We need our own table-mounted four-axis SCARA arm. Customers who assemble small appliances pick parts from trays and press or set them in place by hand, and they keep asking us for one. Plan on 600 a year for about five years. It has to reach 600 mm, lift 200 mm and set a part down at any angle. Gripper and part mostly weigh 2 kg together. The heaviest are 6 kg, with up to 0.1 kg m² about the tool's axis, and those may move slower. Top speeds are 375°/s at the shoulder, 600°/s at the elbow, 1,111 mm/s up and down, and 2,000°/s for the tool. It should come back to a point within ±0.03 mm. I want at least 240° of sweep round the base, and cell builders must be able to shorten it with a hard limit. If the control fails at full speed with 6 kg on, shoulder and elbow must be stopped by the arm itself. The load mustn't sink when power goes, but a person must be able to free it.

Our tables have four M8 holes on 150 × 154 mm and two 6 mm dowels on the cross centre line, 154 mm apart. Keep the foot within 220 × 200 mm, everything under a guard roof 850 mm above the table, and the arm below 25 kg so that two people can set it up. Grippers clamp on a 20 mm round shaft, and need three 6 mm air lines and 12 signal wires out on the arm. Drives and controller sit in our existing cabinet, on single-phase 220 V and 580 W. Cells run at 0 to 45 °C and need IP54.

The arm should cost us no more than €3,500 in parts and labour. We have mills, lathes, sheet metal, welding and printing in house, and suppliers nearby for castings, forgings, mouldings, extrusions, rubber, circuit boards and coatings.

The designer's answer:

**What the loads ask**

With 6 kg outstretched, the load is 6 × 0.6² = 2.2 kg m² about the shoulder. I estimate 2.75 for the arms themselves, so 4.9 in all. At 375°/s, 6.54 rad/s, that is 105 J. The rotor and a motor still pushing bring a runaway to about 130 J. Lifting 6 kg and a 0.6 kg quill takes 65 N.

Repeatability decides the shoulder's gearing. A planetary gearbox with 1 arcmin of play would lose 0.17 mm at 600 mm, against ±0.03 mm asked. So shoulder and elbow get strain wave reducers with their own crossed roller bearings.

**Arms and reducers**

I split the reach into 325 and 275 mm. Folded to 142°, the tool comes within 201 mm of the shoulder axis.

The shoulder has a 400 W motor and a size 25 reducer of ratio 80: 375°/s is 5,000 rpm. The motor's 1.27 N m gives about 70 N m at the joint after losses. The reducer's peak of 137 N m turns 4.9 kg m² at 28 rad/s², so top speed comes in 0.23 s. Payload and arms tilt the bearing by roughly 90 N m at rest, a figure to confirm with the supplier.

The elbow has 200 W and a size 20 reducer of ratio 50, again 5,000 rpm at 600°/s, with 22 N m rated and 56 N m peak. Its motor could stand in the base and drive through a belt, but that needs a hollow shoulder. On the elbow axis its 0.95 kg adds only 0.1 kg m² about the shoulder, so it stands there.

**One shaft that lifts and turns**

A slide at the nose with its own tool motor would lift 1.4 kg of motor and gearbox at every pick. A ball screw spline does both jobs with one 20 mm shaft, which is also the shaft the grippers clamp on. Its length follows: 141 mm of nuts, pulleys and bumpers, 204 mm of travel, two 10 mm collars and 36 mm for the tool make 401 mm.

The screw nut has a 20 mm lead and a 40:60 tooth belt from a 100 W motor. 1,111 mm/s is 5,000 rpm, and the rated force is 135 N against 65 N. The spline nut is driven by a second 100 W motor through an 8:1 planetary gearbox and a 22:40 belt. Here planetary play is harmless: 1 arcmin becomes 0.009° at the tool, 0.008 mm on a part 50 mm off the axis. It also serves the cost aim better than a third strain wave reducer. The peak of 12 N m spins 0.1 kg m² to 2,000°/s in 0.3 s. It pulls the belt with 12/0.0318 = 377 N. I tension each strand to 210 N, and their 420 N stays below the gearbox's 800 N.

The price of one shaft is coupling. The screw nut must turn with the tool, and 65 N drives both nuts back with 65 × 0.02/2π = 0.21 N m. Each therefore needs a brake. The lift gets 0.5 N m at its motor, where the load asks 0.14 N m; the tool motor has 0.32 N m built in. A button on top of the arm opens both while it is held, so the load must be supported first. Each arm comes with a kit for the cabinet: a 24 V battery of 1.2 Ah with its charger, and a contactor. Whenever the drives are cut, mains on or off, the contactor shorts both motors' windings and puts the battery on the button's line. So the button works only after a stop, and a load nobody holds sinks slowly; how slowly is to be measured with 6 kg.

**Stopping a runaway under a 9 mm gap**

At the stop, only 9 mm separates inner arm and base. A pad there has to clear the base by 1 mm, and the bolt head the arm by 1 mm, so they would meet on at most 24 × 7 mm. Stopping 130 J in 6 mm takes 22 kN on average, or 130 MPa on that patch, far too much for a rubber pad. So a steel block slides across a pocket inside the arm and squeezes one of two polyurethane pads, 72 × 28 × 18 mm, face on. The block may travel 7.5 mm; I estimate 5.9 mm used and a 41 kN peak.

It strikes one of two M16 bolts on the base, good for 157 mm² × 480 MPa = 75 kN in shear. The blow lands about 6 mm above the bolt's seat, so bending and the cast thread are still to be worked out. The blow twists the base with 41 kN × 103 mm = 4.2 kN m, about 10 kN on each foot bolt. An M8 clamped with 17 kN holds only some 3 kN by friction, so dowels and foot holes must be checked for the rest. Either bolt can change places with a plug, which shortens that side from 132° to 118°. There it stands nearer the axis, and I estimate a peak of 47 kN.

At the elbow a buffered steel lug under the outer arm meets a hardened 20 mm pin. The blow brings about 45 J with the 6 kg taken as a point. The load's own 0.1 kg m² adds 0.1 × 10.5²/2 = 5.5 J, rotor and motor still more. By a cautious estimate, buffers 12 mm thick would take only 30 J. Squeezed by the same share, 20 mm take 30 × 20/12 = 50 J. They are that thick, and still fall short. The 8 mm more cost 8° of fold on either side.

**Castings, sheet and one mould**

Base, inner arm, outer arm and belt cover are sand cast in A356; the three structural ones are aged to T6. Dies for four castings would have only 3,000 sets to pay them back, and the base needs a core anyway. Sand asks for draft, 2.5 mm of machining stock and generous radii. The inner arm has a closed top, 7 mm walls and 5 mm ribs, with all pockets open below. The outer arm is a tray, so its drives drop in from above, while the tool belt runs in a channel underneath.

The upper cover is the one large moulding. It needs a sleeve inside and deep screw flutes, which a thermoformed sheet would not give in one piece. ABS suits it, and 3,000 covers must carry the mould, whose price is still to be asked. Motor plates, brackets, lid and panels are laser-cut sheet, which needs no tooling. Nut housing and three of the four pulleys are turned from 6061, the pulleys from toothed stock; the lift motor's pulley is bought.

**Wires over the elbow**

Hollow reducers would hide the cables, but the motors would have to move off the axes and drive by belts, in a wider base. I take an outside conduit from a swivel gland behind the shoulder to another on the elbow axis. It carries motor, brake and encoder cables, three air tubes and the signal cable. As drawn, its arch peaks at about 750 mm. One 24-pin connector and one encoder socket on the back of the base lead to the cabinet.

**Keeping water out**

The quill's collars pass into the covers, so both ends are open wells. A lip seal on the cover's sleeve rides on the upper pulley, a radial seal runs on the lower pulley's hub, and the nuts have wipers. Gaskets and O-rings close most other joints, and thread lock the stop bolts' holes. The base's earth screw sits under the shoulder, where a through thread would let water in, so its thread is blind and tapped from below. The seat of its toothed washer is masked before painting.

**Building and mending it**

The shoulder reducer and stop block go into the inner arm first. The arm is set on the base, and its sixteen screws are driven from inside. The motor follows from below with its wave generator. Then come the outer arm, nuts and quill, tool gearbox and belt, lift drive, tool motor, elbow motor, belt cover and harness. The upper cover, threaded on the conduit, is lowered before lid and connector panel close the base. Service loops let that panel lie 150 mm behind the base with its leads on, which opens the way to the encoder battery. Stop buffers can be renewed with the arms in place.

**Check against the brief**

The cabinet's kit for the brake release isn't in the parts list yet. It must be added, and fitted before the arm is first run.

- Reach 600 mm, lift 200 mm, any tool angle (±360°): met. Over the table itself the bare shaft rises only to 127 + 28 = 155 mm; whether the arm needs a riser is a question for the buyer.
- Speeds: met for each axis alone, at no more than 5,000 rpm. Lift and tool both at top speed can ask 3,333 + 333 rpm of the screw nut, which is 5,500 rpm at its motor, so the controller must then slow one of them.
- Payload: 6 kg is lifted and held. With both arm joints at top speed and outstretched, 6 kg pulls 560 N sideways. With the quill down and the load's centre at its tip, 265 mm below the nut, that is about 250 MPa in the 20/14 mm tube before its grooves are counted; a centre 50 mm lower adds nearly 50 MPa. The controller must slow such moves, as the brief allows; 2 kg gives a third of it.
- Tool inertia 0.1 kg m²: the torque is enough; control is to be tested, since at the motor this is many times the rotor's own inertia.
- Repeatability: to be tested.
- Sweep: met, 264° against 240°, with a hard limit at 118° on either side. Beyond 65° of shoulder turn, the controller must hold the elbow within 120° on the side that folds behind the base. A failed control won't, and the nose could then hit conduit or plugs before the elbow's stop, so that fold needs a hard limit too.
- Runaway: the shoulder is to be crash tested. After a full-speed crash its reducer is renewed and the elbow's checked, and with the limit at 118° the end wall of the block's pocket may yield locally, so it must be thickened. The elbow is my weak spot: it needs over 50 J, and its buffers take an estimated 50 J. They must be made thicker first, and it is not released until a crash test passes.
- Load held without power: met; the battery feeds the button's line alone, so the brakes still close when power goes. Freed by hand: after a stop, mains on or off, but only once the kit is in the cabinet. Without its battery the button would have no supply once the mains are off. Both brakes draw 0.55 A, so 1.2 Ah last 1.2/0.55 = 2.2 hours, far more than freeing a load takes.
- Table holes and 20 mm tool shaft: met. Foot 193 × 170 mm within 220 × 200 mm: met. Mass 21.5 kg against 25 kg: met.
- Height: about 750 mm against 850 mm, with the shoulder at 22°. At 132° the glands stand 264 mm apart instead of 429 mm and the arch rises; that height is to be worked out, then confirmed on the first harness.
- Three air lines and 12 signals: met.
- 220 V: met. 580 W: not shown. The motors' ratings add up to 800 W, and shoulder and elbow speed up together, so the draw over a working cycle must be worked out and, if too high, capped by the controller.
- IP54 and 0 to 45 °C: to be tested.
- €3,500: not costed; parts, kit and labour have yet to be priced. Sand castings, untooled sheet, stock belts and the planetary tool drive serve it.

design.py (build123d, millimetres) builds the pieces and their assembly, and ends with product, the parts list, where each made piece names the folder of its shop programs. Its other words: bodies: what moves as one, the first standing still; joins: how the copies of a body hold; joints: a tree, each at 0 in the pose drawn; stops: copies that meet at the end of a range; couples: gears, screws, belts and cables; cables: drawn only; order: each copy with the way it comes from, and how far; show: about six seconds of the product at work; stands: false if it is held, hung or bolted down; mounted: what a wall, door or bench holds; bends: pressed aside as the other moves; in_place: wound, tied or threaded where it sits; yearly: how many are made in a year; spec: the ratings, loads, sizes and flows of such a product; drives: what moves each axis; tools: tool points with their payload; unit: two parts of one bought reducer or screw. Part 1 of 4:

FILE: design.py
"""A four-axis SCARA robot, 600 mm reach, 200 mm stroke, 6 kg payload."""

import collections
import functools
import math

from build123d import *


# Each link has its own frame: origin on its joint's axis at table height, pointing along -x.

# ---- Axes
INNER_LENGTH, OUTER_LENGTH = 325, 275
J1_POSE, J2_POSE = 22, -36
J1_RANGE, J2_RANGE, J4_RANGE = 132, 142, 360
STROKE, LIFT_LEFT = 200, 28  # LIFT_LEFT: how far the quill can still rise
J1_OVERRUN, J2_OVERRUN, J3_OVERRUN = 0.3, 0.5, 2  # from the end of each range to its buffer
J1_RATIO, J2_RATIO, GEARBOX_RATIO, LEAD = 80, 50, 8, 20
ELBOW_X, QUILL_X = -INNER_LENGTH, -OUTER_LENGTH

# ---- Screws and holes
PITCH = {3: 0.5, 4: 0.7, 5: 0.8, 6: 1, 12: 1, 16: 2, 20: 1.5, 32: 1.5}
CLEAR = {3: 3.4, 4: 4.5, 5: 5.5, 6: 6.6, 8: 9}
HEAD = {3: 5.5, 4: 7, 5: 8.5, 6: 10, 16: 24}
KEY = {3: 2.5, 4: 3, 5: 4, 6: 5, 16: 14}
COUNTERBORE = {3: 6.5, 4: 8, 5: 10, 6: 11, 16: 25}
CLINCH_HOLE, STUD_HOLE, STANDOFF_HOLE, SINK_D = 5.4, 4, 4.2, 6.9  # M4 clinch nut and stud, M3 clinch standoff, M3 countersink
LID_THREAD, CAP_THREAD, J1_RING_THREAD, EARTH_THREAD = 7, 6, 8.5, 7.8  # depths of blind threads
TRAY_THREAD = {3: 7.5, 4: 10.5, 5: 9.5}
DRILL_POINT, LEAD_IN, SLIP, TIGHT, HEAD_SUNK = 140, 0.5, 0.03, 0.03, 0.5
STOCK = 2.5  # machining stock on castings
STOP_PLAY = 0.2  # of the stop block and the stop lug in their milled pockets
CORD, GROOVE_W, GROOVE_DEPTH = 1.5, 2.1, 1.15  # O-rings and their grooves
GASKET_T, GASKET_SET, SEAL_T, SEAL_SET, FOAM_T, FOAM_SET = 1.5, 1.2, 1, 0.8, 6, 4  # flat seals, free and squeezed
RIM_FOAM_T, RIM_FOAM_SET, RIM_FOAM_W = 1.5, 1, 4.5

UP = (Align.CENTER, Align.CENTER, Align.MIN)
DOWN = (Align.CENTER, Align.CENTER, Align.MAX)
FLIP = Rot(180, 0, 0)


def tan(degrees):
    return math.tan(math.radians(degrees))


def polar(radius, degrees, x=0):
    return x + radius * math.cos(math.radians(degrees)), radius * math.sin(math.radians(degrees))


def bolt_circle(diameter, count, start=0, x=0):
    return [polar(diameter / 2, start + 360 * k / count, x) for k in range(count)]


def both_sides(*points):
    return [(x, side * y) for x, y in points for side in (1, -1)]


def belt_centres(belt, length, teeth_a, teeth_b):
    """The distance of two pulleys under a stock belt."""
    b = length - belt.pitch * (teeth_a + teeth_b) / 2
    return (b + math.sqrt(b * b - 2 * ((teeth_a - teeth_b) * belt.pitch / math.pi) ** 2)) / 4


# ---- Servo motors: the usual 60 and 40 mm flanges
M60_SIDE, M60_PILOT, M60_SHAFT, M60_SHAFT_L, M60_FLANGE = 60, 50, 14, 30, 8
M60_HOLES = bolt_circle(70, 4, 45)
M40_SIDE, M40_PILOT, M40_SHAFT, M40_SHAFT_L, M40_FLANGE = 40, 30, 8, 25, 6
M40_HOLES = bolt_circle(46, 2, 45)
J1_MOTOR_L, J2_MOTOR_L, J3_MOTOR_L, J4_MOTOR_L, ENCODER_L, PLUG_OUT, POWER_PLUG = 108, 90, 68, 108, 20, 11, 28
KEYS = {14: (5, 18, 18, 3), 8: (3, 16, 16, 1.8)}  # by shaft, as servo makers fit them: width, length, middle from the flange, depth in the shaft

# ---- Base
FOOT_FRONT, BASE_REAR, FOOT_HALF, FOOT_T = -61, 132, 85, 10
BASE_R, BASE_TOP, BASE_WALL, REAR_WALL, BASE_DRAFT = 67.5, 165, 6.5, 8, 1
RING_R, RING_TOP, GLAND_X, GLAND_THREAD = 64, 172, 110, 32
FOOT_HOLES = both_sides((-45, 77), (105, 77))  # M8 on 150 x 154
FOOT_DOWELS, FOOT_DOWEL_D, FOOT_DOWEL_DEPTH = both_sides((30, 77)), 6, 5
CEILING, DECK_UNDER, DECK_BORE, DECK_FACE_D = 158, 157, 63, 103
LIP_HALF, LID_HALF, LID_FRONT, LID_REAR, LID_T, LID_SUNK, LID_PLAY = 56, 69, -58, 129, 3, 0.3, 0.3
LIP_FRONT, LIP_REAR, LID_CORNER = -52, 121, 8
LID_SCREW_HALF = 64  # the screws go up into the middle of the wall
LID_HOLES = both_sides(polar(LID_SCREW_HALF, 140), (30, LID_SCREW_HALF), (115, LID_SCREW_HALF))
WINDOW_W, WINDOW_H, PANEL_Z, WINDOW_R = 92, 106, 84, 8
PANEL_W, PANEL_H, PANEL_T = 117, 130, 2
LID_SEAT, CAP_SEAT = LID_SUNK + LID_T + GASKET_SET, LID_SUNK + LID_T
PANEL_HOLES = [(y, z) for y in (-52.5, 52.5) for z in (-56, 0, 56)]  # across and up, from the panel's middle
PANEL_PORTS = [(y, -40) for y in (-33, -11, 11, 33)]
SOCKET_FLANGE, SOCKET_CUTOUT, SOCKET_HOLES = (80, 43), (48, 35), both_sides((-35, 16), (35, 16))  # heavy-duty connector, size 6B
EARTH_HOLE, BASE_EARTH, PORT_D = (38, 27), (35, -45), 12.2
ENCODER_SOCKET, ENCODER_THREAD = (-26, 38), 20
EARTH_BAR, BAR_L, BAR_W, BAR_STUDS, BAR_WAYS = (17, 42), 55, 8, (-23.5, 23.5), [5 * k for k in range(-3, 4)]
EARTH_STUDS = [(EARTH_BAR[0] + along, EARTH_BAR[1]) for along in BAR_STUDS]
BOARD_X, BOARD_L, BOARD_W, BOARD_T, BOARD_R, BOARD_POST = 82, 70, 50, 1.6, 2, 12
BOARD_HOLES = both_sides((-31, 21), (31, 21))
BOARD_PLUGS = {"J1": (-18, -19), "J2": (-16, 19), "J3": (1, 19), "J4": (18, 19), "trunk": (13, -19), "cell": (-29, 0)}
CELL_AT = (80, -42)  # cell and board are reached through the back window, with the panel laid down behind it

# ---- J1: size 25 hat-type strain wave reducer
J1_SEAT, J1_TOP, J1_RING_T, J1_SPLINE_D, J1_RING_D, J1_SPIGOT_D, J1_WAVE_D = 169, 208, 18, 85, 110, 66, 60
J1_SPLINE_HOLES, J1_RING_HOLES = bolt_circle(77, 16, 11.25), bolt_circle(102, 12, 15)
J1_SEALS, DECK_GROOVE_Z, MOTOR_SEAL = (66, 86), 159, 54
FLANGE_D, FLANGE_T, FLANGE_SPIGOT, FLANGE_RECESS_D, FLANGE_RECESS_BORE, FLANGE_RECESS = 102, 12, 7, 84.6, 64, 4.5
FLANGE_HOLES = bolt_circle(92, 6)
SPIGOT_H, SPIGOT_BORE_H, GENERATOR_FROM, WASHER_D, WASHER_T = 3, 3.5, 5, 28, 3
WASHER_HOLES = bolt_circle(21, 2, 90)
J1_DOWEL, J1_DOWEL_D, J1_DOWEL_DEPTH, J1_DOWEL_OUT = polar(77 / 2, 90), 4, 6, 4  # clocks the reducer on the deck

# The block slides across the arm and squeezes one of two buffers, polyurethane of 65 Shore D, face on against the wall of its pocket.
BLOCK_X, BLOCK_L, BLOCK_W, BLOCK_R, BLOCK_TOP, BLOCK_UNDER, BLOCK_WALL = -109, 86, 54, 6, 203, 166, 13
BLOCK_TRAVEL, BLOCK_EDGE, STRIKER_END, BLOCK_SUNK = 7.5, 1, -122, 0.5  # only the block's striker stands out under the arm
BLOCK_HOLES, BLOCK_THREAD, BLOCK_SLOT_W, BLOCK_BORE_W = [(BLOCK_X + 26 * k, 0) for k in (1, 0, -1)], 12.5, 8.5, 14
GUIDE_D, GUIDE_L, GUIDE_HEAD_D, GUIDE_HEAD_H, GUIDE_THREAD_L = 8, 10, 13, 5.5, 11  # shoulder screw ISO 7379, M6
J1_BUFFER_L, J1_BUFFER_H, J1_BUFFER_T, J1_BUFFER_WALL, J1_BUFFER_CELLS, J1_BUFFER_CELL_R, J1_BUFFER_SQUEEZE = 72, 28, 18, 5, 5, 2, 0.1
BUFFER_GRIP, BUFFER_DRAFT = 0.2, 0.5
STOP_BOLT, STOP_BOLT_L, STOP_HEAD_H, STOP_SEAT, STOP_Y, PLUG_L = 16, 20, 9, 164, 50, 16
J1_SHORT_RANGE = 118  # each bolt may change places with the plug in front of it, to fit the range to a cell
LEDGE_FROM, LEDGE_Y, LEDGE_UNDER = 56, 36, 145  # cast under the base's top for the bolts' threads


def stop_holes(j1_range):
    """Where the two bolts stand that the block meets just past this range."""
    c, s = polar(1, 180 - j1_range - J1_OVERRUN)
    return both_sides((round((BLOCK_W / 2 + HEAD[STOP_BOLT] / 2 + STOP_Y * c) / s, 1), STOP_Y))


STOP_HOLES, SPARE_HOLES = stop_holes(J1_RANGE), stop_holes(J1_SHORT_RANGE)

# ---- Zero marks: a key in two notches sets J1, and a pin through the inner arm sets J2.
# J4 is set by the quill's flat, and J3 by the lower collar, which its snap ring locates.
NOTCH_W, NOTCH_DEPTH, NOTCH_FROM, ZERO_PIN, ZERO_PIN_D, ZERO_PIN_DEPTH = 4, 2, 59, (54, 27), 6, 7

# ---- Inner arm
ARM_UNDER, ARM_TOP, SHOULDER_R, ARM_HALF, SHOULDER_END, ARM_DRAFT, ARM_EDGE = 174, 221, 60.5, 50.5, -72, 1, 2
RELIEF_HALF, RELIEF_IN, RELIEF_OUT, RELIEF_R = 29, 82, 112, 20
RELIEF_DEPTH = 4  # the belt cover needs 2 mm over a sand-cast face
CROSS_HALF, CROSS_W, CROSS_DEPTH = 28, 4, 1
ARM_WALL, ARM_CEILING, RIB_T, POCKET_R = 7, 211, 5, 6
RIB_NODES = [(-165, -48), (-220, 48), (-295, -36)]
SKIRT_BORE, BOLT_POCKET_D, BOLT_FLOOR, CAP_D = 113, 72, 198, 93
CAP_HOLES = bolt_circle(83, 4, 45)

# ---- J2: size 20 cup-type strain wave reducer
J2_SEAT, J2_RING_D, J2_RING_T, J2_OUT_D, J2_SPIGOT_D, J2_WAVE_D = 208, 90, 13.5, 70, 62, 48
J2_OUT_HOLES, J2_RING_HOLES = bolt_circle(62, 16, 11.25), bolt_circle(82, 12)
J2_SEALS = (50, 68)
J2_DOWEL, J2_DOWEL_D, J2_DOWEL_DEPTH, J2_DOWEL_OUT = polar(62 / 2, 0), 3, 5, 3  # clocks the output in the inner arm

# ---- J2 stop: a buffered lug, its foot sunk in the tray, meets a hardened pin in the inner arm
J2_STOP_R, PIN_D, PIN_DEPTH, PIN_OUT, PIN_BOSS_R = 60, 20, 36, 14, 18
LUG_IN, LUG_OUT, LUG_H, LUG_LEAN, LUG_R, J2_BUFFER_WALL, J2_BUFFER_END = 53.5, 72, 14, 32, 2, 20, 3
LUG_X, LUG_W, LUG_SUNK = -62, 22, 10  # its foot
LUG_HOLES = both_sides((LUG_X, 21))
PIN_AT_STOP = polar(J2_STOP_R, J2_RANGE + J2_OVERRUN)

# ---- Belts: 3GT for J3 and 5GT for J4
# Pitch; pitch line and back over the pulley's tips; the tooth's height and arcs; the rounding of the pulley's tips
Belt = collections.namedtuple("Belt", "pitch pitch_line back tooth tip_r flank_r flank_offset rounding")
GT3, GT5, TOOTH_PLAY = Belt(3, 0.38, 1.27, 1.14, 0.85, 1.52, 0.61, 0.4), Belt(5, 0.57, 1.88, 1.93, 1.44, 2.54, 1.03, 0.5), 0.03
J3_TEETH, SCREW_TEETH, J4_TEETH, SPLINE_TEETH = 40, 60, 22, 40
J3_BELT_L, J3_BELT_W, J3_BELT_Z, J4_BELT_L, J4_BELT_W, J4_BELT_Z = 300, 9, 340, 425, 15, 235  # length, width and middle
J3_X = QUILL_X + belt_centres(GT3, J3_BELT_L, SCREW_TEETH, J3_TEETH)
J4_X = QUILL_X + belt_centres(GT5, J4_BELT_L, SPLINE_TEETH, J4_TEETH)

# ---- Outer arm
BAND_UNDER, BAND_TOP, BAND_DRAFT, BAND_EDGE = 236, 288, 3, 2
NOSE_X, NOSE_R, TAIL_R, FLANK_R = -283, 51, 68, 3000
RIM_INSET, FLOOR, PAD_TOP, SEAT, INSIDE_DRAFT = 11, 244, 256, 254, 2
CHANNEL_R, CHANNEL_END_R, CHANNEL_TOP, TUNNEL_R, TUNNEL_END_R, J2_PAD_R = 37, 22, 246, 44, 34, 46
NUT_HOLE_D, PULLEY_HOLE_D, MOTOR_FACE_D, J2_PAD_END_R, FLOOR_POCKET_R, BOSS_D = 48, 44, 82, 34, 3.5, 14
PEDESTAL_TOP, PEDESTAL_W, PEDESTAL_DRAFT, PEDESTAL_X, PEDESTAL_Y = 329, 16, 1.5, 14, 30  # they carry the J3 motor and lead its heat into the tray
PLATE_HOLES = both_sides((-PEDESTAL_X, PEDESTAL_Y), (PEDESTAL_X, PEDESTAL_Y))  # about the J3 motor
GEARBOX_SEAT, WELL_FROM, WELL_TO, WELL_HALF, WELL_R, WELL_BORE, WELL_THREAD = 249, -35, 40, 39.5, 8.5, 56, 8.5  # about the J4 gearbox
ANCHOR_FROM, ANCHOR_TO, ANCHOR_W, ANCHOR_TOP, ANCHOR_FACE_H, ANCHOR_SLOT = 42, 52, 20, 273, 13, 5  # takes the draw screw's head
BRACKET_HOLES, STAY_HOLES, ARM_EARTH = [(-52, 47), (-22, 47)], both_sides((-96, 47)), (0, 35.5)
FRONT_HOLES, REAR_HOLES = both_sides((-238, 41.5)), both_sides(polar(53, 67))
COVER_HOLES = FRONT_HOLES + REAR_HOLES
RIM_HOLES = COVER_HOLES + BRACKET_HOLES + STAY_HOLES
BELT_COVER_HOLES = both_sides((-276, 42.5), (-147, 27.5))

# ---- Arm cover and user panel
COVER_UNDER, COVER_TOP, COVER_INSET, COVER_WALL, COVER_EDGE = BAND_TOP + RIM_FOAM_SET, 440, 7.5, 3, 4
SLOPE, RIDGE_X, RIDGE_R = 22, -127, 60
CREASE_Z, SHOULDER_IN, SHOULDER_ARC, TAIL_CREASE_Z, TAIL_CHAMFER = 409, 13, 90, 426, 22
FLUTES, FLUTE_R, FLUTE_DRAFT, FLUTE_EDGE = both_sides((-238, 45.5), polar(55, 67)), 10, 1.5, 2
SLEEVE_D, SLEEVE_BORE, SLEEVE_TOP, SLEEVE_UNDER, SLEEVE_DRAFT, SLEEVE_BLEND = 50, 46, 418, 352, 1, 2.5
SLEEVE_END_D, LIP_BAND, LIP_WALL, LIP_SHOULDER, LIP_TIP_D, LIP_T, LIP_BENT, LIP_GRIP = 52.6, 6, 2.7, 1.2, 49, 0.9, 1, 0.3  # the seal on its lower end
# The cover floats between its gaskets and six washers: 0.65 mm at the front, 1.45 mm lengthwise at the rear, and 1.65 mm on the bracket
ROOF_HOLES, COVER_HOLE_D, COVER_SLOT_L, ROOF_HOLE_D, SPACER_D = both_sides((-94, 19)), 7, 8.6, 9, 6
COVER_SLEEVE, ROOF_SLEEVE = ((4.3, SPACER_D, foam + COVER_WALL) for foam in (RIM_FOAM_SET, FOAM_SET))  # bore, outside and length
PANEL_SPACER = (4.3, 7, FOAM_SET)
HATCH_FRONT, HATCH_HALF, HATCH_R = -68, 22, 6
USER_X, USER_L, USER_W, USER_R, USER_T, USER_GAP = -24, 120, 54, 10, COVER_WALL, 1
USER_HOLES = both_sides((-75, 18), (29, 18))
USER_AIR, USER_SOCKET, BUTTON, BUTTON_ROOM = [(-54, -11), (-54, 11), (-33, 11)], (-33, -11), (-70, 0), 19
BRACKET_T, BRACKET_Y, BRACKET_FOOT_Y, BRACKET_FROM, BRACKET_TO = 3, 36, 53, -60, -14
BRACKET_TOP, FRAME_FRONT, FRAME_REAR, FRAME_HALF, FRAME_R = COVER_TOP - USER_T - FOAM_SET, -104, 41, 32, 20
STAY_X, STAY_T, STAY_FOOT_X, STAY_FOOT_HALF, STAY_EAR_X, STAY_EAR_IN, STAY_EAR_OUT, STAY_STRAIGHT = -87, 2, -103, 52, -68, 11, 26, 14
STAY_TOP, GROMMETS, GROMMET_D = BRACKET_TOP - BRACKET_T, [(-20, 372), (20, 372)], 20
TIE_X, TIE_Z, TIE_SPAN, TIE_SLOT, TIE_W, TIE_T = -48, 382, 10, (6, 3), 3.6, 1
TIE_SLOTS = [(TIE_X, TIE_Z + side * (TIE_SPAN + TIE_SLOT[1]) / 2) for side in (1, -1)]
MOTOR_TIE_X, MOTOR_TIE_Z = -23, 315

# ---- Belt cover
PAN_UNDER, PAN_R, PAN_END_X, PAN_END_R, PAN_WALL, PAN_BOSS_R, PAN_BLEND = 219, 40, -138, 25, 3.5, 6.5, 4
KEEL_UNDER, KEEL_R, KEEL_END_X, KEEL_END_R, KEEL_RISE, KEEL_DRAFT = 209, 33, -207, 16, 1, 15
SHROUD_D, SHROUD_BORE, SHROUD_UNDER, PAN_SCREW_SEAT = 58, 48, 194, 222.5
PAN_RIM = BAND_UNDER - SEAL_SET
SHAFT_SEAL_BORE, SHAFT_SEAL_D, SHAFT_SEAL_W, SHAFT_SEAL_Z, SEAL_BOSS_D, SEAL_BOSS_TOP = 45, 52, 4, 210.5, 62, 215  # radial seal G 45 x 52 x 4
GUSSET_X, GUSSET_R, GUSSET_TIP_R = QUILL_X - 29, 8.5, 2.5

# ---- Quill: ball screw spline 2020
QUILL_D, QUILL_BORE, QUILL_UNDER, QUILL_L = 20, 14, 127, 401
TRACKS, TRACK_D = [polar(10.9, a) for a in (17, 163, 197, 343)], 3
COLLAR_D, COLLAR_FLATS, COLLAR_T, COLLAR_SLIT, CLAMP_X, CLAMP_SEAT, CLAMP_BORE = 43, 30, 10, 1.5, 14.5, 7, 7.5
LOWER_COLLAR_Z, LOWER_COLLAR_TURN, UPPER_COLLAR_TURN = 163, -134, -109
SNAP_GROOVE_D, SNAP_GROOVE_W, SNAP_D, SNAP_T, SNAP_ROOM_D, SNAP_ROOM = 19.2, 1.3, 22.2, 1.2, 23.5, 3.2  # a snap ring SW 20 lies in the back of each collar
NUT_D, NUT_RING_D, NUT_FLANGE_D, NUT_FLANGE_T, NUT_RING_L = 43.5, 56, 72, 6, 21
BALL_CIRCLE, BALL_D, BALLS, BALL_ROWS = 45, 4.5, 20, (-5, 5)
NUT_FLANGE_HOLES, NUT_END_HOLES = bolt_circle(64, 6, 30), bolt_circle(33, 6)
SPLINE_NUT_Z, SPLINE_NUT_L, SCREW_NUT_Z, SCREW_NUT_L, HOUSING_L = 220, 63, 285, 48, 51
HUB_D, HUB_BORE, BUMPER_D, BUMPER_BORE, BUMPER_T, PULLEY_GRIP = 46, 22, 42, 21, 6, 3.5
SPLINE_WEB, SPLINE_CUP, SPLINE_FACE, SPLINE_STEP = 11, 23.5, (-23.5, -6.5), 3
SCREW_WEB, SCREW_CUP, SCREW_FACE = 5, 8, (1.5, 14)
RIM_D, RIM_BORE, RIM_SEAT_D, RIM_T = 67, 51, 51.08, 2  # the flange under each belt

# ---- J4 gearbox: precision planetary, size 50, with an output flange and a clamping input hub
GEARBOX_D, GEARBOX_L, GEARBOX_PILOT, GEARBOX_PILOT_H = 50, 60, 35, 4
ADAPTER_SIDE, ADAPTER_L, GEARBOX_HOLES, GEARBOX_THREAD = 42, 18, bolt_circle(44, 4, 45), 8
OUTPUT_D, OUTPUT_FACE, OUTPUT_REGISTER, OUTPUT_HOLES, INPUT_D, GEARBOX_MIDDLE = 28, 6.5, 12, bolt_circle(20, 6), 24, -30
INPUT_CLAMP, INPUT_SLIT, ACCESS_D = (3, 7.3, 9), 1, 7  # the seat of the hub's screw, from the motor's face

# ---- J4 pulley: piloted in the output flange and screwed to its face, so that friction drives it both ways
J4_PULLEY_L, J4_HUB_L, J4_HUB_D, J4_RIM_D, J4_PILOT_H, J4_GRIP, FLANGE_TIGHT = 20, 3, 28, 39, 3, 13.5, 0.06
KEEPER_SPIGOT, KEEPER_SPIGOT_H, KEEPER_RECESS, KEEPER_PLAY, KEEPER_THREAD, KEEPER_SINK_D = 10, 2, 2.5, 0.05, 9, 9.2

# ---- Motor plates and brake
SLOT_TRAVEL, PLATE_T, TAB_DROP, JACK_DROP, JACK_L, DRAW_L = 2, 4, 24, 18, 20, 25
PLATE_HALF, PLATE_FRONT, PLATE_REAR, PLATE_CORNER = 36, -32, 36, 10
SLIDE_HALF, SLIDE_FRONT, SLIDE_REAR, SLIDE_CORNER, TONGUE_W = 38, -30, 26, 8, 24  # the gearbox's plate
SLIDE_HOLES = both_sides((-14, 32), (14, 32))
BRAKE_POST_L, BRAKE_POST_STUD, BRAKE_HOLES = 15, 6, bolt_circle(54, 2)
BRAKE_D, BRAKE_H, BRAKE_FLANGE_T, BRAKE_SQUARE = 44, 24, 4, 14

# ---- Conduit and fittings
CONDUIT_D, CONDUIT_GRIP, GLAND_BORE, GLAND_THREAD_L = 34, 18, 26, 10
BASE_GLAND_D, BASE_GLAND_H, ELBOW_GLAND_D, ELBOW_GLAND_H, ELBOW_GLAND_HEX_H = 50, 43, 45, 36, 14
STRANDS = {  # what the conduit carries: diameter, and radius and angle in the bundle
    "J2 power": (5.5, 9.5, 160), "J3 power": (5, 9.5, 280), "J4 power": (5.5, 9.5, 120), "brake": (3.5, 9.5, 200), "earth": (3, 9.5, 240),
    "J2 encoder": (4.5, 2.8, 60), "J3 encoder": (4.5, 2.8, 300), "J4 encoder": (4.5, 2.8, 180),
    "air 1": (6, 9.5, 80), "air 2": (6, 9.5, 320), "air 3": (6, 9.5, 0), "signals": (5.5, 9.5, 40)}
GRIP_L, GRIP_SQUEEZE = 12, 0.45
AIR_D, PORT_L, LOCK_NUT_T, INSERT_L, CELL_D, CELL_L, LUG_T = 6, 16, 4, 14, 14.3, 50.3, 0.8


# ======== Sketches and cutters that several pieces share


def half_section(*points):
    """A closed outline of (radius, height) points, to be revolved about z."""
    with BuildSketch(Plane.XZ) as sketch:
        Polygon(*points, align=None)
    return sketch.sketch


def two_rounds(x0, r0, x1, r1, z=0):
    """Two circles on the x axis and the tangents between them."""
    lean = 90 + math.degrees(math.asin((r1 - r0) / (x1 - x0)))
    (ax, ay), (bx, by) = polar(r0, lean, x0), polar(r1, lean, x1)
    with BuildSketch(Plane.XY.offset(z)) as sketch:
        with BuildLine():
            Line((ax, -ay), (bx, -by))
            ThreePointArc((bx, -by), (x1 + r1, 0), (bx, by))
            Line((bx, by), (ax, ay))
            ThreePointArc((ax, ay), (x0 - r0, 0), (ax, -ay))
        make_face()
    return sketch.sketch


def drill_depth(d, thread):
    return thread + 2 * PITCH[d]


@functools.cache
def blind_hole(d, depth, thread_d=0, thread=0):
    """A drilled hole from z = 0 down, with its point; its first part may be wider, tapped or reamed."""
    mouth = [(thread_d / 2, 0), (thread_d / 2, -thread), (d / 2, -thread)] if thread else [(d / 2, 0)]
    with BuildPart() as hole:
        revolve(half_section((0, 0), *mouth, (d / 2, -depth), (0, -depth - d / 2 / tan(DRILL_POINT / 2))), Axis.Z)
    return hole.part


def tapped(d, thread):
    return blind_hole(d - PITCH[d], drill_depth(d, thread), d, thread)


def before_reaming(d):
    return round(d) - (0.2 if d < 13 else 0.25)


def reamed(d, depth):
    return blind_hole(before_reaming(d), depth + 1, d, depth)


@functools.cache
def seat_bore(d, depth):
    """A bore from z = 0 down, with its lead-in."""
    with BuildPart() as bore:
        revolve(half_section((0, 0), (d / 2 + LEAD_IN, 0), (d / 2, -LEAD_IN), (d / 2, -depth), (0, -depth)), Axis.Z)
    return bore.part


def on_top(points, z):
    return [Pos(x, y, z) for x, y in points]


def from_below(points, z):
    return [Pos(x, y, z) * FLIP for x, y in points]


def about(x, points):
    return [(x + dx, y) for dx, y in points]


def level_edges(shape, z):
    return shape.edges().filter_by(lambda e: abs(e.bounding_box().min.Z - z) < 1e-3 and abs(e.bounding_box().max.Z - z) < 1e-3)


# ======== Base

REAR_FACE = Plane((BASE_REAR, 0, PANEL_Z), x_dir=(0, 1, 0), z_dir=(1, 0, 0))


def base_plan(radius, front, rear, z=0, corner=0):
    """Round in front, with a flat, and square behind."""
    with BuildSketch(Plane.XY.offset(z)) as sketch:
        Circle(radius)
        Rectangle(rear, 2 * radius, align=(Align.MIN, Align.CENTER))
        if front > -radius:
            split(bisect_by=Plane.YZ.offset(front))
        if corner:
            ends = sketch.vertices().group_by(Axis.X)
            fillet(ends[0] + ends[-1], corner)
    return sketch.sketch


@functools.cache
def base_outside():
    """The base as it is cast, with stock underneath, behind and on top."""
    rear = BASE_REAR + 2 * STOCK
    with BuildPart() as base:
        with BuildSketch(Plane.XY.offset(-STOCK)):
            with Locations((-FOOT_HALF, 0)):
                Rectangle(rear + 2 * FOOT_HALF, 2 * FOOT_HALF, align=(Align.MIN, Align.CENTER))
        extrude(amount=FOOT_T + STOCK, taper=BASE_DRAFT)
        extrude(base_plan(BASE_R, -BASE_R, rear + 10, FOOT_T), BASE_TOP + STOCK - FOOT_T, taper=BASE_DRAFT)
        fillet(level_edges(base, FOOT_T).filter_by(lambda e: e.center().X > -70 and e.center().X < rear + 20 and abs(e.center().Y) < BASE_R + 1), 2.5)
        with BuildSketch(Plane.XY.offset(BASE_TOP + STOCK)):
            Circle(RING_R + 0.6)
        extrude(amount=RING_TOP - BASE_TOP, taper=BASE_DRAFT)
        split(bisect_by=Plane((FOOT_FRONT, 0, FOOT_T), z_dir=(1, 0, -tan(BASE_DRAFT))))
        split(bisect_by=Plane((rear, 0, 0), z_dir=(-1, 0, -tan(BASE_DRAFT))))
    return base.part


@functools.cache
def base_room():
    """The hollow of the base: open below, behind and on the J1 axis."""
    front, rear = FOOT_FRONT + BASE_WALL - 1, BASE_REAR - REAR_WALL
    with BuildPart() as room:
        extrude(base_plan(BASE_R - BASE_WALL, front, rear + 2.5, FOOT_T, 6), CEILING - FOOT_T, taper=BASE_DRAFT)
        split(bisect_by=Plane.YZ.offset(rear), keep=Keep.BOTTOM)
        with BuildSketch(Plane.XY.offset(LEDGE_UNDER)):
            with Locations(*both_sides((LEDGE_FROM + BASE_REAR / 2, LEDGE_Y + BASE_R / 2))):
                RectangleRounded(BASE_REAR, BASE_R, 8)
        extrude(amount=CEILING - LEDGE_UNDER, mode=Mode.SUBTRACT)
        fillet(level_edges(room, CEILING), 3)
        fillet(level_edges(room, FOOT_T), 2)
        extrude(base_plan(LIP_HALF, LIP_FRONT, LIP_REAR, FOOT_T, LID_CORNER), -FOOT_T - STOCK, taper=BASE_DRAFT)
        with Locations((0, 0, CEILING)):
            Cone(DECK_FACE_D / 2 - 1, DECK_FACE_D / 2 - 3, CEILING - DECK_UNDER + 2, rotation=(180, 0, 0), align=UP, mode=Mode.SUBTRACT)
        with Locations((0, 0, DECK_UNDER - 3)):
            Cylinder(DECK_BORE / 2 - STOCK, RING_TOP + STOCK - DECK_UNDER + 3, align=UP)
        with BuildSketch(REAR_FACE.offset(-REAR_WALL - 1)):
            RectangleRounded(WINDOW_W, WINDOW_H, WINDOW_R)
        extrude(amount=REAR_WALL + 1 + 2 * STOCK)
    return room.part


def lid_recess():
    return base_plan(LID_HALF + LID_PLAY, LID_FRONT - LID_PLAY, LID_REAR + LID_PLAY, corner=LID_CORNER + LID_PLAY)


def make_base():
    with BuildPart() as base:
        add(base_outside())
        add(base_room(), mode=Mode.SUBTRACT)
        # machined faces: foot, back, deck and ring
        split(bisect_by=Plane.XY)
        split(bisect_by=REAR_FACE, keep=Keep.BOTTOM)
        split(bisect_by=Plane.XY.offset(RING_TOP), keep=Keep.BOTTOM)
        with BuildSketch(Plane.XY.offset(BASE_TOP)):
            Rectangle(4 * BASE_REAR, 2 * FOOT_HALF)
            Circle(RING_R, mode=Mode.SUBTRACT)
        extrude(amount=RING_TOP - BASE_TOP, mode=Mode.SUBTRACT)
        # reducer seat above the deck, motor flange seat under it
        with Locations((0, 0, RING_TOP)):
            add(seat_bore(J1_SPLINE_D, RING_TOP - J1_SEAT), mode=Mode.SUBTRACT)
            Cylinder(DECK_BORE / 2, 30, align=DOWN, mode=Mode.SUBTRACT)
        with Locations((0, 0, DECK_UNDER)):
            Cylinder(DECK_FACE_D / 2, 5, align=DOWN, mode=Mode.SUBTRACT)
        with Locations((0, 0, DECK_GROOVE_Z)):
            Cylinder(DECK_BORE / 2 + GROOVE_DEPTH, GROOVE_W, align=UP, mode=Mode.SUBTRACT)
        for points, d in ((J1_SPLINE_HOLES, CLEAR[4]), (FLANGE_HOLES, 5), ([(GLAND_X, 0)], GLAND_THREAD)):
            with Locations(*on_top(points, RING_TOP)):
                Cylinder(d / 2, 20, align=DOWN, mode=Mode.SUBTRACT)
        with Locations(*on_top(STOP_HOLES + SPARE_HOLES, BASE_TOP)):
            CounterBoreHole(STOP_BOLT / 2, COUNTERBORE[STOP_BOLT] / 2, BASE_TOP - STOP_SEAT, depth=BASE_TOP - LEDGE_UNDER)
        with Locations(*from_below([BASE_EARTH], CEILING)):  # blind, to keep water out
            add(tapped(4, EARTH_THREAD), mode=Mode.SUBTRACT)
        with Locations((*J1_DOWEL, J1_SEAT)):
            add(reamed(J1_DOWEL_D - TIGHT, J1_DOWEL_DEPTH), mode=Mode.SUBTRACT)
        with BuildSketch(Plane.XY.offset(RING_TOP)):
            SlotCenterPoint((0, RING_R), (0, NOTCH_FROM), NOTCH_W)
        extrude(amount=-NOTCH_DEPTH, mode=Mode.SUBTRACT)
        # foot: lid recess, bolt and dowel holes
        extrude(lid_recess(), LID_SEAT, mode=Mode.SUBTRACT)
        with Locations(*from_below(LID_HOLES, LID_SEAT)):
            add(tapped(3, LID_THREAD), mode=Mode.SUBTRACT)
        with Locations(*on_top(FOOT_HOLES, 0)):
            Cylinder(CLEAR[8] / 2, FOOT_T + 3, align=UP, mode=Mode.SUBTRACT)
        with Locations(*from_below(FOOT_DOWELS, 0)):
            add(reamed(FOOT_DOWEL_D, FOOT_DOWEL_DEPTH), mode=Mode.SUBTRACT)
        with BuildSketch(REAR_FACE):
            with Locations(*PANEL_HOLES):
                Circle(4 / 2)
        extrude(amount=-REAR_WALL - 3, mode=Mode.SUBTRACT)
    return base.part


def lid_outline():
    with BuildSketch() as sketch:
        add(base_plan(LID_HALF, LID_FRONT, LID_REAR, corner=LID_CORNER))
        with Locations(*[(BOARD_X + x, y) for x, y in BOARD_HOLES]):
            Circle(STANDOFF_HOLE / 2, mode=Mode.SUBTRACT)
    return sketch.sketch


def make_base_lid():
    with BuildPart() as lid:
        extrude(lid_outline(), LID_T)
        with Locations(*from_below(LID_HOLES, 0)):
            CounterSinkHole(CLEAR[3] / 2, SINK_D / 2, counter_sink_angle=90)
    return lid.part


def lid_gasket_outline():
    with BuildSketch() as sketch:
        add(base_plan(LID_HALF, LID_FRONT, LID_REAR, corner=LID_CORNER))
        add(base_plan(LIP_HALF, LIP_FRONT, LIP_REAR, corner=LID_CORNER), mode=Mode.SUBTRACT)
        with Locations(*LID_HOLES):
            Circle(CLEAR[3] / 2, mode=Mode.SUBTRACT)
    return sketch.sketch


def make_lid_gasket():
    with BuildPart() as gasket:
        extrude(lid_gasket_outline(), GASKET_T)
    return gasket.part


def connector_panel_outline():
    with BuildSketch() as sketch:
        RectangleRounded(PANEL_W, PANEL_H, 5)
        RectangleRounded(*SOCKET_CUTOUT, 2, mode=Mode.SUBTRACT)
        for points, d in ((PANEL_HOLES, CLEAR[4]), (SOCKET_HOLES + [EARTH_HOLE], CLINCH_HOLE), (EARTH_STUDS, STUD_HOLE), (PANEL_PORTS, PORT_D),
                          ([ENCODER_SOCKET], ENCODER_THREAD + 0.2)):
            with Locations(*points):
                Circle(d / 2, mode=Mode.SUBTRACT)
    return sketch.sketch


def make_connector_panel():
    with BuildPart() as panel:
        extrude(connector_panel_outline(), PANEL_T)
    return panel.part


def make_panel_gasket():
    with BuildPart() as gasket:
        with BuildSketch():
            RectangleRounded(PANEL_W, PANEL_H, 5)
            RectangleRounded(WINDOW_W, WINDOW_H, WINDOW_R, mode=Mode.SUBTRACT)
            with Locations(*PANEL_HOLES):
                Circle(CLEAR[4] / 2, mode=Mode.SUBTRACT)
        extrude(amount=GASKET_T)
    return gasket.part


def make_encoder_board():
    with BuildPart() as board:
        with BuildSketch():
            RectangleRounded(BOARD_L, BOARD_W, BOARD_R)
            with Locations(*BOARD_HOLES):
                Circle(3.2 / 2, mode=Mode.SUBTRACT)
        extrude(amount=BOARD_T)
    return board.part


def make_motor_flange():
    """Carries the J1 motor under the deck; its recess clears the heads of the reducer's screws."""
    bore, spigot, rim, top, floor = M60_PILOT / 2, (DECK_BORE - SLIP) / 2, FLANGE_D / 2, FLANGE_T + FLANGE_SPIGOT, FLANGE_T - FLANGE_RECESS
    with BuildPart() as flange:
        revolve(half_section((bore, LEAD_IN), (bore + LEAD_IN, 0), *seal_groove(MOTOR_SEAL, 0, 1), (rim, 0), (rim, FLANGE_T),
                             (FLANGE_RECESS_D / 2, FLANGE_T), (FLANGE_RECESS_D / 2, floor), (FLANGE_RECESS_BORE / 2, floor), (FLANGE_RECESS_BORE / 2, FLANGE_T),
                             (spigot, FLANGE_T), (spigot, top - LEAD_IN), (spigot - LEAD_IN, top), (bore, top)), Axis.Z)
        with Locations(*FLANGE_HOLES):
            Hole(CLEAR[5] / 2)
        with Locations(*M60_HOLES):
            Hole(5 / 2)
    return flange.part


def make_generator_washer():
    """Screwed to the end of the motor's shaft and to the wave generator's hub, it holds the hub both ways."""
    with BuildPart() as washer:
        Cylinder(WASHER_D / 2, WASHER_T, align=UP)
        chamfer(washer.edges().sort_by(Axis.Z)[-1], LEAD_IN)
        Hole(CLEAR[5] / 2)
        with Locations(*WASHER_HOLES):
            Hole(CLEAR[3] / 2)
    return washer.part


# ======== Stops of J1 and J2: z = 0 is the seat of each


def block_outline(play=0, travel=0):
    """The stop block's plan, or with its travel to each side that of its pocket."""
    with BuildSketch() as sketch:
        with Locations((BLOCK_X, 0)):
            RectangleRounded(BLOCK_L - play, BLOCK_W + 2 * travel - play, BLOCK_R - play / 2)
    return sketch.sketch


def buffer_seats():
    """A recess in each flank of the stop block."""
    with BuildSketch() as sketch:
        with Locations(*both_sides((BLOCK_X, BLOCK_W / 2 + BLOCK_TRAVEL))):
            RectangleRounded(J1_BUFFER_L, 2 * J1_BUFFER_T, BLOCK_R)
    return sketch.sketch


def block_slots(width):
    with BuildSketch() as sketch:
        with Locations(*BLOCK_HOLES):
            SlotCenterToCenter(2 * BLOCK_TRAVEL, width, rotation=90)
    return sketch.sketch


def make_stop_block():
    """It slides, greased, between the ends of its pocket; three shoulder screws in slots keep it from tilting."""
    height, depth = BLOCK_TOP - BLOCK_UNDER, BLOCK_TOP - ARM_UNDER
    with BuildPart() as block:
        extrude(block_outline(STOP_PLAY), height)
        chamfer(level_edges(block, 0), BLOCK_EDGE)
        extrude(buffer_seats(), depth, mode=Mode.SUBTRACT)
        with Locations((STRIKER_END, 0, depth - BLOCK_SUNK)):
            Box(BLOCK_L, BLOCK_W, height, align=(Align.MAX, Align.CENTER, Align.MIN), mode=Mode.SUBTRACT)
        extrude(block_slots(BLOCK_SLOT_W), height, mode=Mode.SUBTRACT)
        extrude(Pos(0, 0, GUIDE_L - STOP_PLAY) * block_slots(BLOCK_BORE_W), height, mode=Mode.SUBTRACT)
    return block.part


def make_j1_buffer():
    """Pressed into a flank of the stop block; its cells give it room to bulge. z = 0 bears on the pocket's wall."""
    pitch = (J1_BUFFER_L - J1_BUFFER_WALL) / J1_BUFFER_CELLS
    with BuildPart() as buffer:
        with BuildSketch():
            Rectangle(J1_BUFFER_L + 2 * BUFFER_GRIP, J1_BUFFER_H)
        extrude(amount=J1_BUFFER_T + J1_BUFFER_SQUEEZE, taper=BUFFER_DRAFT)
        fillet(level_edges(buffer, J1_BUFFER_T + J1_BUFFER_SQUEEZE).filter_by(Axis.Y), BLOCK_R)
        with BuildSketch():
            with GridLocations(pitch, 0, J1_BUFFER_CELLS, 1):
                RectangleRounded(pitch - J1_BUFFER_WALL, J1_BUFFER_H - 2 * J1_BUFFER_WALL, J1_BUFFER_CELL_R)
        extrude(amount=J1_BUFFER_T + J1_BUFFER_SQUEEZE, taper=BUFFER_DRAFT, mode=Mode.SUBTRACT)
    return buffer.part


def lug_foot(play=0):
    with BuildSketch() as sketch:
        SlotCenterPoint((LUG_X, 0), LUG_HOLES[0], LUG_W - play)
    return sketch.sketch


def lug_wedge(side=0, end=0):
    """The lug's plan, or with a wall at each side and end that of its buffer, whose faces lie square to the pin's way."""
    c, s = polar(1, 90 - LUG_LEAN)
    face = PIN_AT_STOP[0] * c + PIN_AT_STOP[1] * s - PIN_D / 2 - J2_BUFFER_WALL + side
    with BuildSketch() as sketch:
        Circle(LUG_OUT + end)
        Circle(LUG_IN - end, mode=Mode.SUBTRACT)
        for way in (1, -1):
            split(bisect_by=Plane((0, 0, 0), z_dir=(c, way * s, 0)).offset(face), keep=Keep.BOTTOM)
        fillet(sketch.vertices().filter_by(lambda v: abs(v.Y) > 1e-3), LUG_R + end)
    return sketch.sketch


def make_stop_lug():
    with BuildPart() as lug:
        extrude(lug_foot(STOP_PLAY), LUG_SUNK)
        with Locations(*on_top(LUG_HOLES, LUG_SUNK)):
            CounterBoreHole(CLEAR[5] / 2, COUNTERBORE[5] / 2, 5 + HEAD_SUNK)
        extrude(lug_wedge(), LUG_SUNK + LUG_H)
        chamfer(level_edges(lug, LUG_SUNK + LUG_H), LEAD_IN)
    return lug.part


def make_j2_buffer():
    """Two are stretched over the stop lug, each thin enough to be moulded solid."""
    with BuildPart() as buffer:
        extrude(lug_wedge(J2_BUFFER_WALL, J2_BUFFER_END), LUG_H / 2, taper=BUFFER_DRAFT)
        extrude(lug_wedge(-BUFFER_GRIP, -BUFFER_GRIP), LUG_H / 2, mode=Mode.SUBTRACT)
    return buffer.part


# ======== Inner arm


def rib_pockets():
    """Pockets between the walls, the stop block's housing, the elbow's hub and a zigzag of ribs, with round corners."""
    with BuildSketch() as cells:
        with Locations((BLOCK_X - BLOCK_L / 2 - BLOCK_WALL - POCKET_R, 0)):
            Rectangle(INNER_LENGTH / 2, 2 * (ARM_HALF - ARM_WALL - POCKET_R), align=(Align.MAX, Align.CENTER))
        with Locations((ELBOW_X, 0)):
            Circle(ARM_HALF - 2 + POCKET_R, mode=Mode.SUBTRACT)
        with Locations((ELBOW_X + J2_STOP_R, 0)):
            Circle(PIN_BOSS_R + POCKET_R, mode=Mode.SUBTRACT)
        for (ax, ay), (bx, by) in zip(RIB_NODES, RIB_NODES[1:]):
            with Locations(((ax + bx) / 2, (ay + by) / 2)):
                SlotCenterToCenter(math.dist((ax, ay), (bx, by)), RIB_T + 2 * POCKET_R, math.degrees(math.atan2(by - ay, bx - ax)), mode=Mode.SUBTRACT)
    with BuildSketch(Plane.XY.offset(ARM_UNDER - STOCK)) as sketch:
        for cell in cells.faces().filter_by(lambda face: face.area > 30):
            offset(cell, POCKET_R, mode=Mode.ADD)
    return sketch.sketch

@functools.cache
def inner_arm_outside():
    """The arm as it is cast, with stock underneath and on the J2 seat."""
    under, middle = ARM_UNDER - STOCK, ELBOW_X / 2
    reach = math.hypot(SHOULDER_END, ARM_HALF)
    tx, ty = polar(SHOULDER_R, math.degrees(math.atan2(ARM_HALF, SHOULDER_END) - math.acos(SHOULDER_R / reach)))
    with BuildPart() as arm:
        with BuildSketch(Plane.XY.offset(under)):
            with BuildLine():
                Polyline((ELBOW_X, -ARM_HALF), (SHOULDER_END, -ARM_HALF), (tx, -ty))
                ThreePointArc((tx, -ty), (SHOULDER_R, 0), (tx, ty))
                Polyline((tx, ty), (SHOULDER_END, ARM_HALF), (ELBOW_X, ARM_HALF))
                ThreePointArc((ELBOW_X, ARM_HALF), (ELBOW_X - ARM_HALF, 0), (ELBOW_X, -ARM_HALF))
            make_face()
        extrude(amount=ARM_TOP - under, taper=ARM_DRAFT)
        fillet(level_edges(arm, ARM_TOP), ARM_EDGE)
        # the lowered strips that let the belt cover pass, and the cross between them
        with BuildSketch(Plane.XY.offset(ARM_TOP - RELIEF_DEPTH)) as strips:
            flare = (RELIEF_OUT - RELIEF_IN) * 1.5
            Polygon((middle - RELIEF_IN, RELIEF_HALF), (middle + RELIEF_IN, RELIEF_HALF), (middle + RELIEF_IN + flare, RELIEF_HALF + 30), (middle - RELIEF_IN - flare, RELIEF_HALF + 30), align=None)
            fillet(strips.vertices().group_by(Axis.Y)[0], RELIEF_R)
            mirror(about=Plane.XZ)
        extrude(amount=RELIEF_DEPTH, taper=-20, mode=Mode.SUBTRACT)
        for turn in (1, -1):
            with BuildSketch(Plane((middle, 0, ARM_TOP), x_dir=(RELIEF_HALF, -turn * CROSS_HALF, 0), z_dir=(turn * CROSS_HALF, RELIEF_HALF, 0))):
                Polygon((-CROSS_W / 2, 0), (CROSS_W / 2, 0), (CROSS_W / 4, CROSS_DEPTH), (-CROSS_W / 4, CROSS_DEPTH), align=None)
            extrude(amount=ARM_HALF, both=True, mode=Mode.SUBTRACT)
        with BuildSketch(Plane.XY.offset(ARM_TOP)):
            with Locations((ELBOW_X, 0)):
                Circle(J2_OUT_D / 2 - 2)
        extrude(amount=J2_SEAT + STOCK - ARM_TOP, taper=5, mode=Mode.SUBTRACT)
        fillet(level_edges(arm, J2_SEAT + STOCK), 3)
    return arm.part


@functools.cache
def inner_arm_rooms():
    """What is cored from below: the pockets between the ribs, one for the stop block, and one in each hub."""
    under = ARM_UNDER - STOCK
    with BuildPart() as rooms:
        extrude(rib_pockets(), ARM_CEILING - under, taper=INSIDE_DRAFT)
        with BuildSketch(Plane.XY.offset(under)):
            add(block_outline(STOCK + 1, BLOCK_TRAVEL))
        extrude(amount=BLOCK_TOP - ARM_UNDER, taper=INSIDE_DRAFT)
        for x, d, z in ((0, SKIRT_BORE, J1_TOP), (ELBOW_X, BOLT_POCKET_D, BOLT_FLOOR)):
            with BuildSketch(Plane.XY.offset(under)):
                with Locations((x, 0)):
                    Circle(d / 2 - 1.5)
            extrude(amount=z - ARM_UNDER, taper=INSIDE_DRAFT)
        for z in (ARM_CEILING, BLOCK_TOP - STOCK, J1_TOP - STOCK, BOLT_FLOOR - STOCK):
            fillet(level_edges(rooms, z), 3)
    return rooms.part


def block_pocket():
    """Milled from below, with a lead-in at its mouth and a radius at the root of its walls."""
    with BuildPart() as pocket:
        extrude(Pos(0, 0, ARM_UNDER) * block_outline(travel=BLOCK_TRAVEL), BLOCK_TOP - ARM_UNDER)
        fillet(level_edges(pocket, BLOCK_TOP), BLOCK_EDGE)
        extrude(Pos(0, 0, ARM_UNDER) * block_outline(-2 * LEAD_IN, BLOCK_TRAVEL), LEAD_IN, taper=45)
    return pocket.part


def at_elbow(points):
    return about(ELBOW_X, points)


def make_inner_arm():
    with BuildPart() as arm:
        add(inner_arm_outside())
        add(inner_arm_rooms(), mode=Mode.SUBTRACT)
        split(bisect_by=Plane.XY.offset(ARM_UNDER))
        # shoulder: room, pilot and threads for the J1 reducer
        with Locations((0, 0, ARM_UNDER)):
            Cylinder(SKIRT_BORE / 2, J1_TOP - ARM_UNDER, align=UP, mode=Mode.SUBTRACT)
        with Locations(*from_below([(0, 0)], J1_TOP)):
            add(seat_bore(J1_SPIGOT_D, SPIGOT_BORE_H), mode=Mode.SUBTRACT)
        with Locations(*from_below(J1_RING_HOLES, J1_TOP)):
            add(tapped(4, J1_RING_THREAD), mode=Mode.SUBTRACT)
        add(block_pocket(), mode=Mode.SUBTRACT)
        with Locations(*from_below(BLOCK_HOLES, BLOCK_TOP)):
            add(tapped(6, BLOCK_THREAD), mode=Mode.SUBTRACT)
        with Locations((0, NOTCH_FROM, ARM_UNDER)):
            Box(NOTCH_W, 4 * NOTCH_W, NOTCH_DEPTH, align=UP, mode=Mode.SUBTRACT)
        # elbow: seat of the J2 output flange, bolt pocket and its cap
        with Locations((ELBOW_X, 0, ARM_TOP)):
            add(seat_bore(J2_OUT_D, ARM_TOP - J2_SEAT), mode=Mode.SUBTRACT)
        with Locations((ELBOW_X, 0, ARM_UNDER)):
            Cylinder(BOLT_POCKET_D / 2, BOLT_FLOOR - ARM_UNDER, align=UP, mode=Mode.SUBTRACT)
            Cylinder(CAP_D / 2 + LID_PLAY, CAP_SEAT, align=UP, mode=Mode.SUBTRACT)
        with Locations(*on_top(at_elbow(J2_OUT_HOLES), BOLT_FLOOR)):
            Cylinder(CLEAR[3] / 2, J2_SEAT - BOLT_FLOOR, align=UP, mode=Mode.SUBTRACT)
        with Locations(*from_below(at_elbow(CAP_HOLES), ARM_UNDER + CAP_SEAT)):
            add(tapped(3, CAP_THREAD), mode=Mode.SUBTRACT)
        with Locations((ELBOW_X + J2_STOP_R, 0, ARM_TOP)):
            add(reamed(PIN_D - TIGHT, PIN_DEPTH), mode=Mode.SUBTRACT)
        with Locations(*on_top(at_elbow([J2_DOWEL]), J2_SEAT)):
            add(reamed(J2_DOWEL_D - TIGHT, J2_DOWEL_DEPTH), mode=Mode.SUBTRACT)
        with Locations(*on_top(at_elbow([ZERO_PIN]), ARM_TOP)):
            Cylinder(ZERO_PIN_D / 2, ARM_TOP - ARM_CEILING + 1, align=DOWN, mode=Mode.SUBTRACT)
    return arm.part


def make_elbow_cap():
    with BuildPart() as cap:
        Cylinder(CAP_D / 2, LID_T, align=UP)
        with Locations(*from_below(CAP_HOLES, 0)):
            CounterSinkHole(CLEAR[3] / 2, SINK_D / 2, counter_sink_angle=90)
    return cap.part


# ======== Outer arm

FLANK_X = ((FLANK_R - TAIL_R) ** 2 - (FLANK_R - NOSE_R) ** 2 + NOSE_X**2) / (2 * NOSE_X)
FLANK_CENTRE = Vector(FLANK_X, -math.sqrt((FLANK_R - TAIL_R) ** 2 - FLANK_X**2))


def outer_plan(inset, z):
    """Nose and tail rounds, joined by two long tangent arcs."""
    nose = Vector(NOSE_X, 0)
    a, b = nose + (nose - FLANK_CENTRE).normalized() * (NOSE_R - inset), -FLANK_CENTRE.normalized() * (TAIL_R - inset)
    with BuildSketch(Plane.XY.offset(z)) as sketch:
        with BuildLine():
            RadiusArc((a.X, -a.Y), (b.X, -b.Y), inset - FLANK_R)
            ThreePointArc((b.X, -b.Y), (TAIL_R - inset, 0), b)
            RadiusArc(b, a, inset - FLANK_R)
            ThreePointArc(a, (NOSE_X - NOSE_R + inset, 0), (a.X, -a.Y))
        make_face()
    return sketch.sketch


def lugs(points, d, z):
    """Bosses that run out into the nearest side wall."""
    with BuildSketch(Plane.XY.offset(z)) as sketch:
        for x, y in points:
            SlotCenterPoint((x, y + math.copysign(10, y)), (x, y), d)
    return sketch.sketch


def pedestals(width, z):
    with BuildSketch(Plane.XY.offset(z)) as sketch:
        with Locations(*both_sides((J3_X, PEDESTAL_Y))):
            SlotCenterToCenter(2 * PEDESTAL_X, width)
    return sketch.sketch


def gearbox_well(inset, z):
    """The hollow in which the gearbox's plate slides."""
    with BuildSketch(Plane.XY.offset(z)) as sketch:
        with Locations((J4_X + (WELL_FROM + WELL_TO) / 2, 0)):
            RectangleRounded(WELL_TO - WELL_FROM - 2 * inset, 2 * (WELL_HALF - inset), WELL_R - inset)
    return sketch.sketch


def floor_pockets():
    """Sunk into the tray's deck between the belt tunnel, the pads of the gearbox and of J2, and the bosses."""
    r = FLOOR_POCKET_R
    with BuildSketch() as cells:
        add(outer_plan(RIM_INSET + 5 + r, 0))
        for solid in (two_rounds(QUILL_X, TUNNEL_R + r, J4_X, TUNNEL_END_R + r), two_rounds(LUG_X, J2_PAD_END_R + 4 + r, 0, J2_PAD_R + r),
                      pedestals(PEDESTAL_W + 6 + 2 * r, 0), lugs(RIM_HOLES, BOSS_D + 2 + 2 * r, 0), gearbox_well(-RIB_T - r, 0)):
            add(solid, mode=Mode.SUBTRACT)
        with Locations((J4_X + ANCHOR_TO, 0)):
            Rectangle(2 * (ANCHOR_TO - ANCHOR_FROM + r), ANCHOR_W + 2 * (RIB_T + r), mode=Mode.SUBTRACT)
    with BuildSketch(Plane.XY.offset(PAD_TOP)) as sketch:
        for cell in cells.faces().filter_by(lambda face: face.area > 30):
            offset(cell, r, mode=Mode.ADD)
    return sketch.sketch


@functools.cache
def tray_room():
    """The hollow of the tray, round its pads and bosses."""
    top = BAND_TOP + STOCK
    with BuildPart() as room:
        extrude(outer_plan(RIM_INSET + (BAND_TOP - PAD_TOP) * tan(INSIDE_DRAFT), PAD_TOP), top - PAD_TOP, taper=-INSIDE_DRAFT)
        fillet(level_edges(room, PAD_TOP), 2)
        extrude(lugs(RIM_HOLES, BOSS_D, PAD_TOP), top - PAD_TOP, taper=INSIDE_DRAFT, mode=Mode.SUBTRACT)
        with BuildSketch(Plane.XY.offset(PAD_TOP)):
            with Locations((J4_X + ANCHOR_FROM, 0)):
                RectangleRounded(ANCHOR_TO + STOCK - ANCHOR_FROM, ANCHOR_W, 3, align=(Align.MIN, Align.CENTER))
        extrude(amount=ANCHOR_TOP - PAD_TOP, taper=INSIDE_DRAFT, mode=Mode.SUBTRACT)
        extrude(floor_pockets(), FLOOR - PAD_TOP, taper=INSIDE_DRAFT)
        fillet(level_edges(room, FLOOR), 2.5)
        extrude(gearbox_well(2, PAD_TOP), GEARBOX_SEAT + 2 - PAD_TOP, taper=INSIDE_DRAFT)
        fillet(level_edges(room, GEARBOX_SEAT + 2), 2)
    return room.part


@functools.cache
def tray_casting():
    """The tray as it is cast, with stock underneath, on its rim and on the pedestals."""
    under = BAND_UNDER - STOCK
    with BuildPart() as tray:
        extrude(outer_plan(-STOCK * tan(BAND_DRAFT), under), BAND_TOP - under, taper=BAND_DRAFT)
        fillet(level_edges(tray, BAND_TOP), BAND_EDGE)
        extrude(outer_plan(COVER_INSET - 2, BAND_TOP), STOCK, taper=10)
        add(tray_room(), mode=Mode.SUBTRACT)
        extrude(pedestals(PEDESTAL_W, PAD_TOP), PEDESTAL_TOP + STOCK - PAD_TOP, taper=PEDESTAL_DRAFT)
        fillet(level_edges(tray, PAD_TOP).filter_by(lambda e: abs(e.center().X - J3_X) < PEDESTAL_X + PEDESTAL_W / 2 + 1 and abs(e.center().Y) < PEDESTAL_Y + PEDESTAL_W / 2 + 1), 2)
    return tray.part


@functools.cache
def belt_channel():
    """Cored under the tray for the J4 belt."""
    with BuildPart() as channel:
        extrude(two_rounds(QUILL_X, CHANNEL_R, J4_X, CHANNEL_END_R, BAND_UNDER - STOCK), CHANNEL_TOP + STOCK - BAND_UNDER, taper=INSIDE_DRAFT)
        fillet(level_edges(channel, CHANNEL_TOP), 2)
    return channel.part


DRAW_Z = GEARBOX_SEAT + JACK_DROP
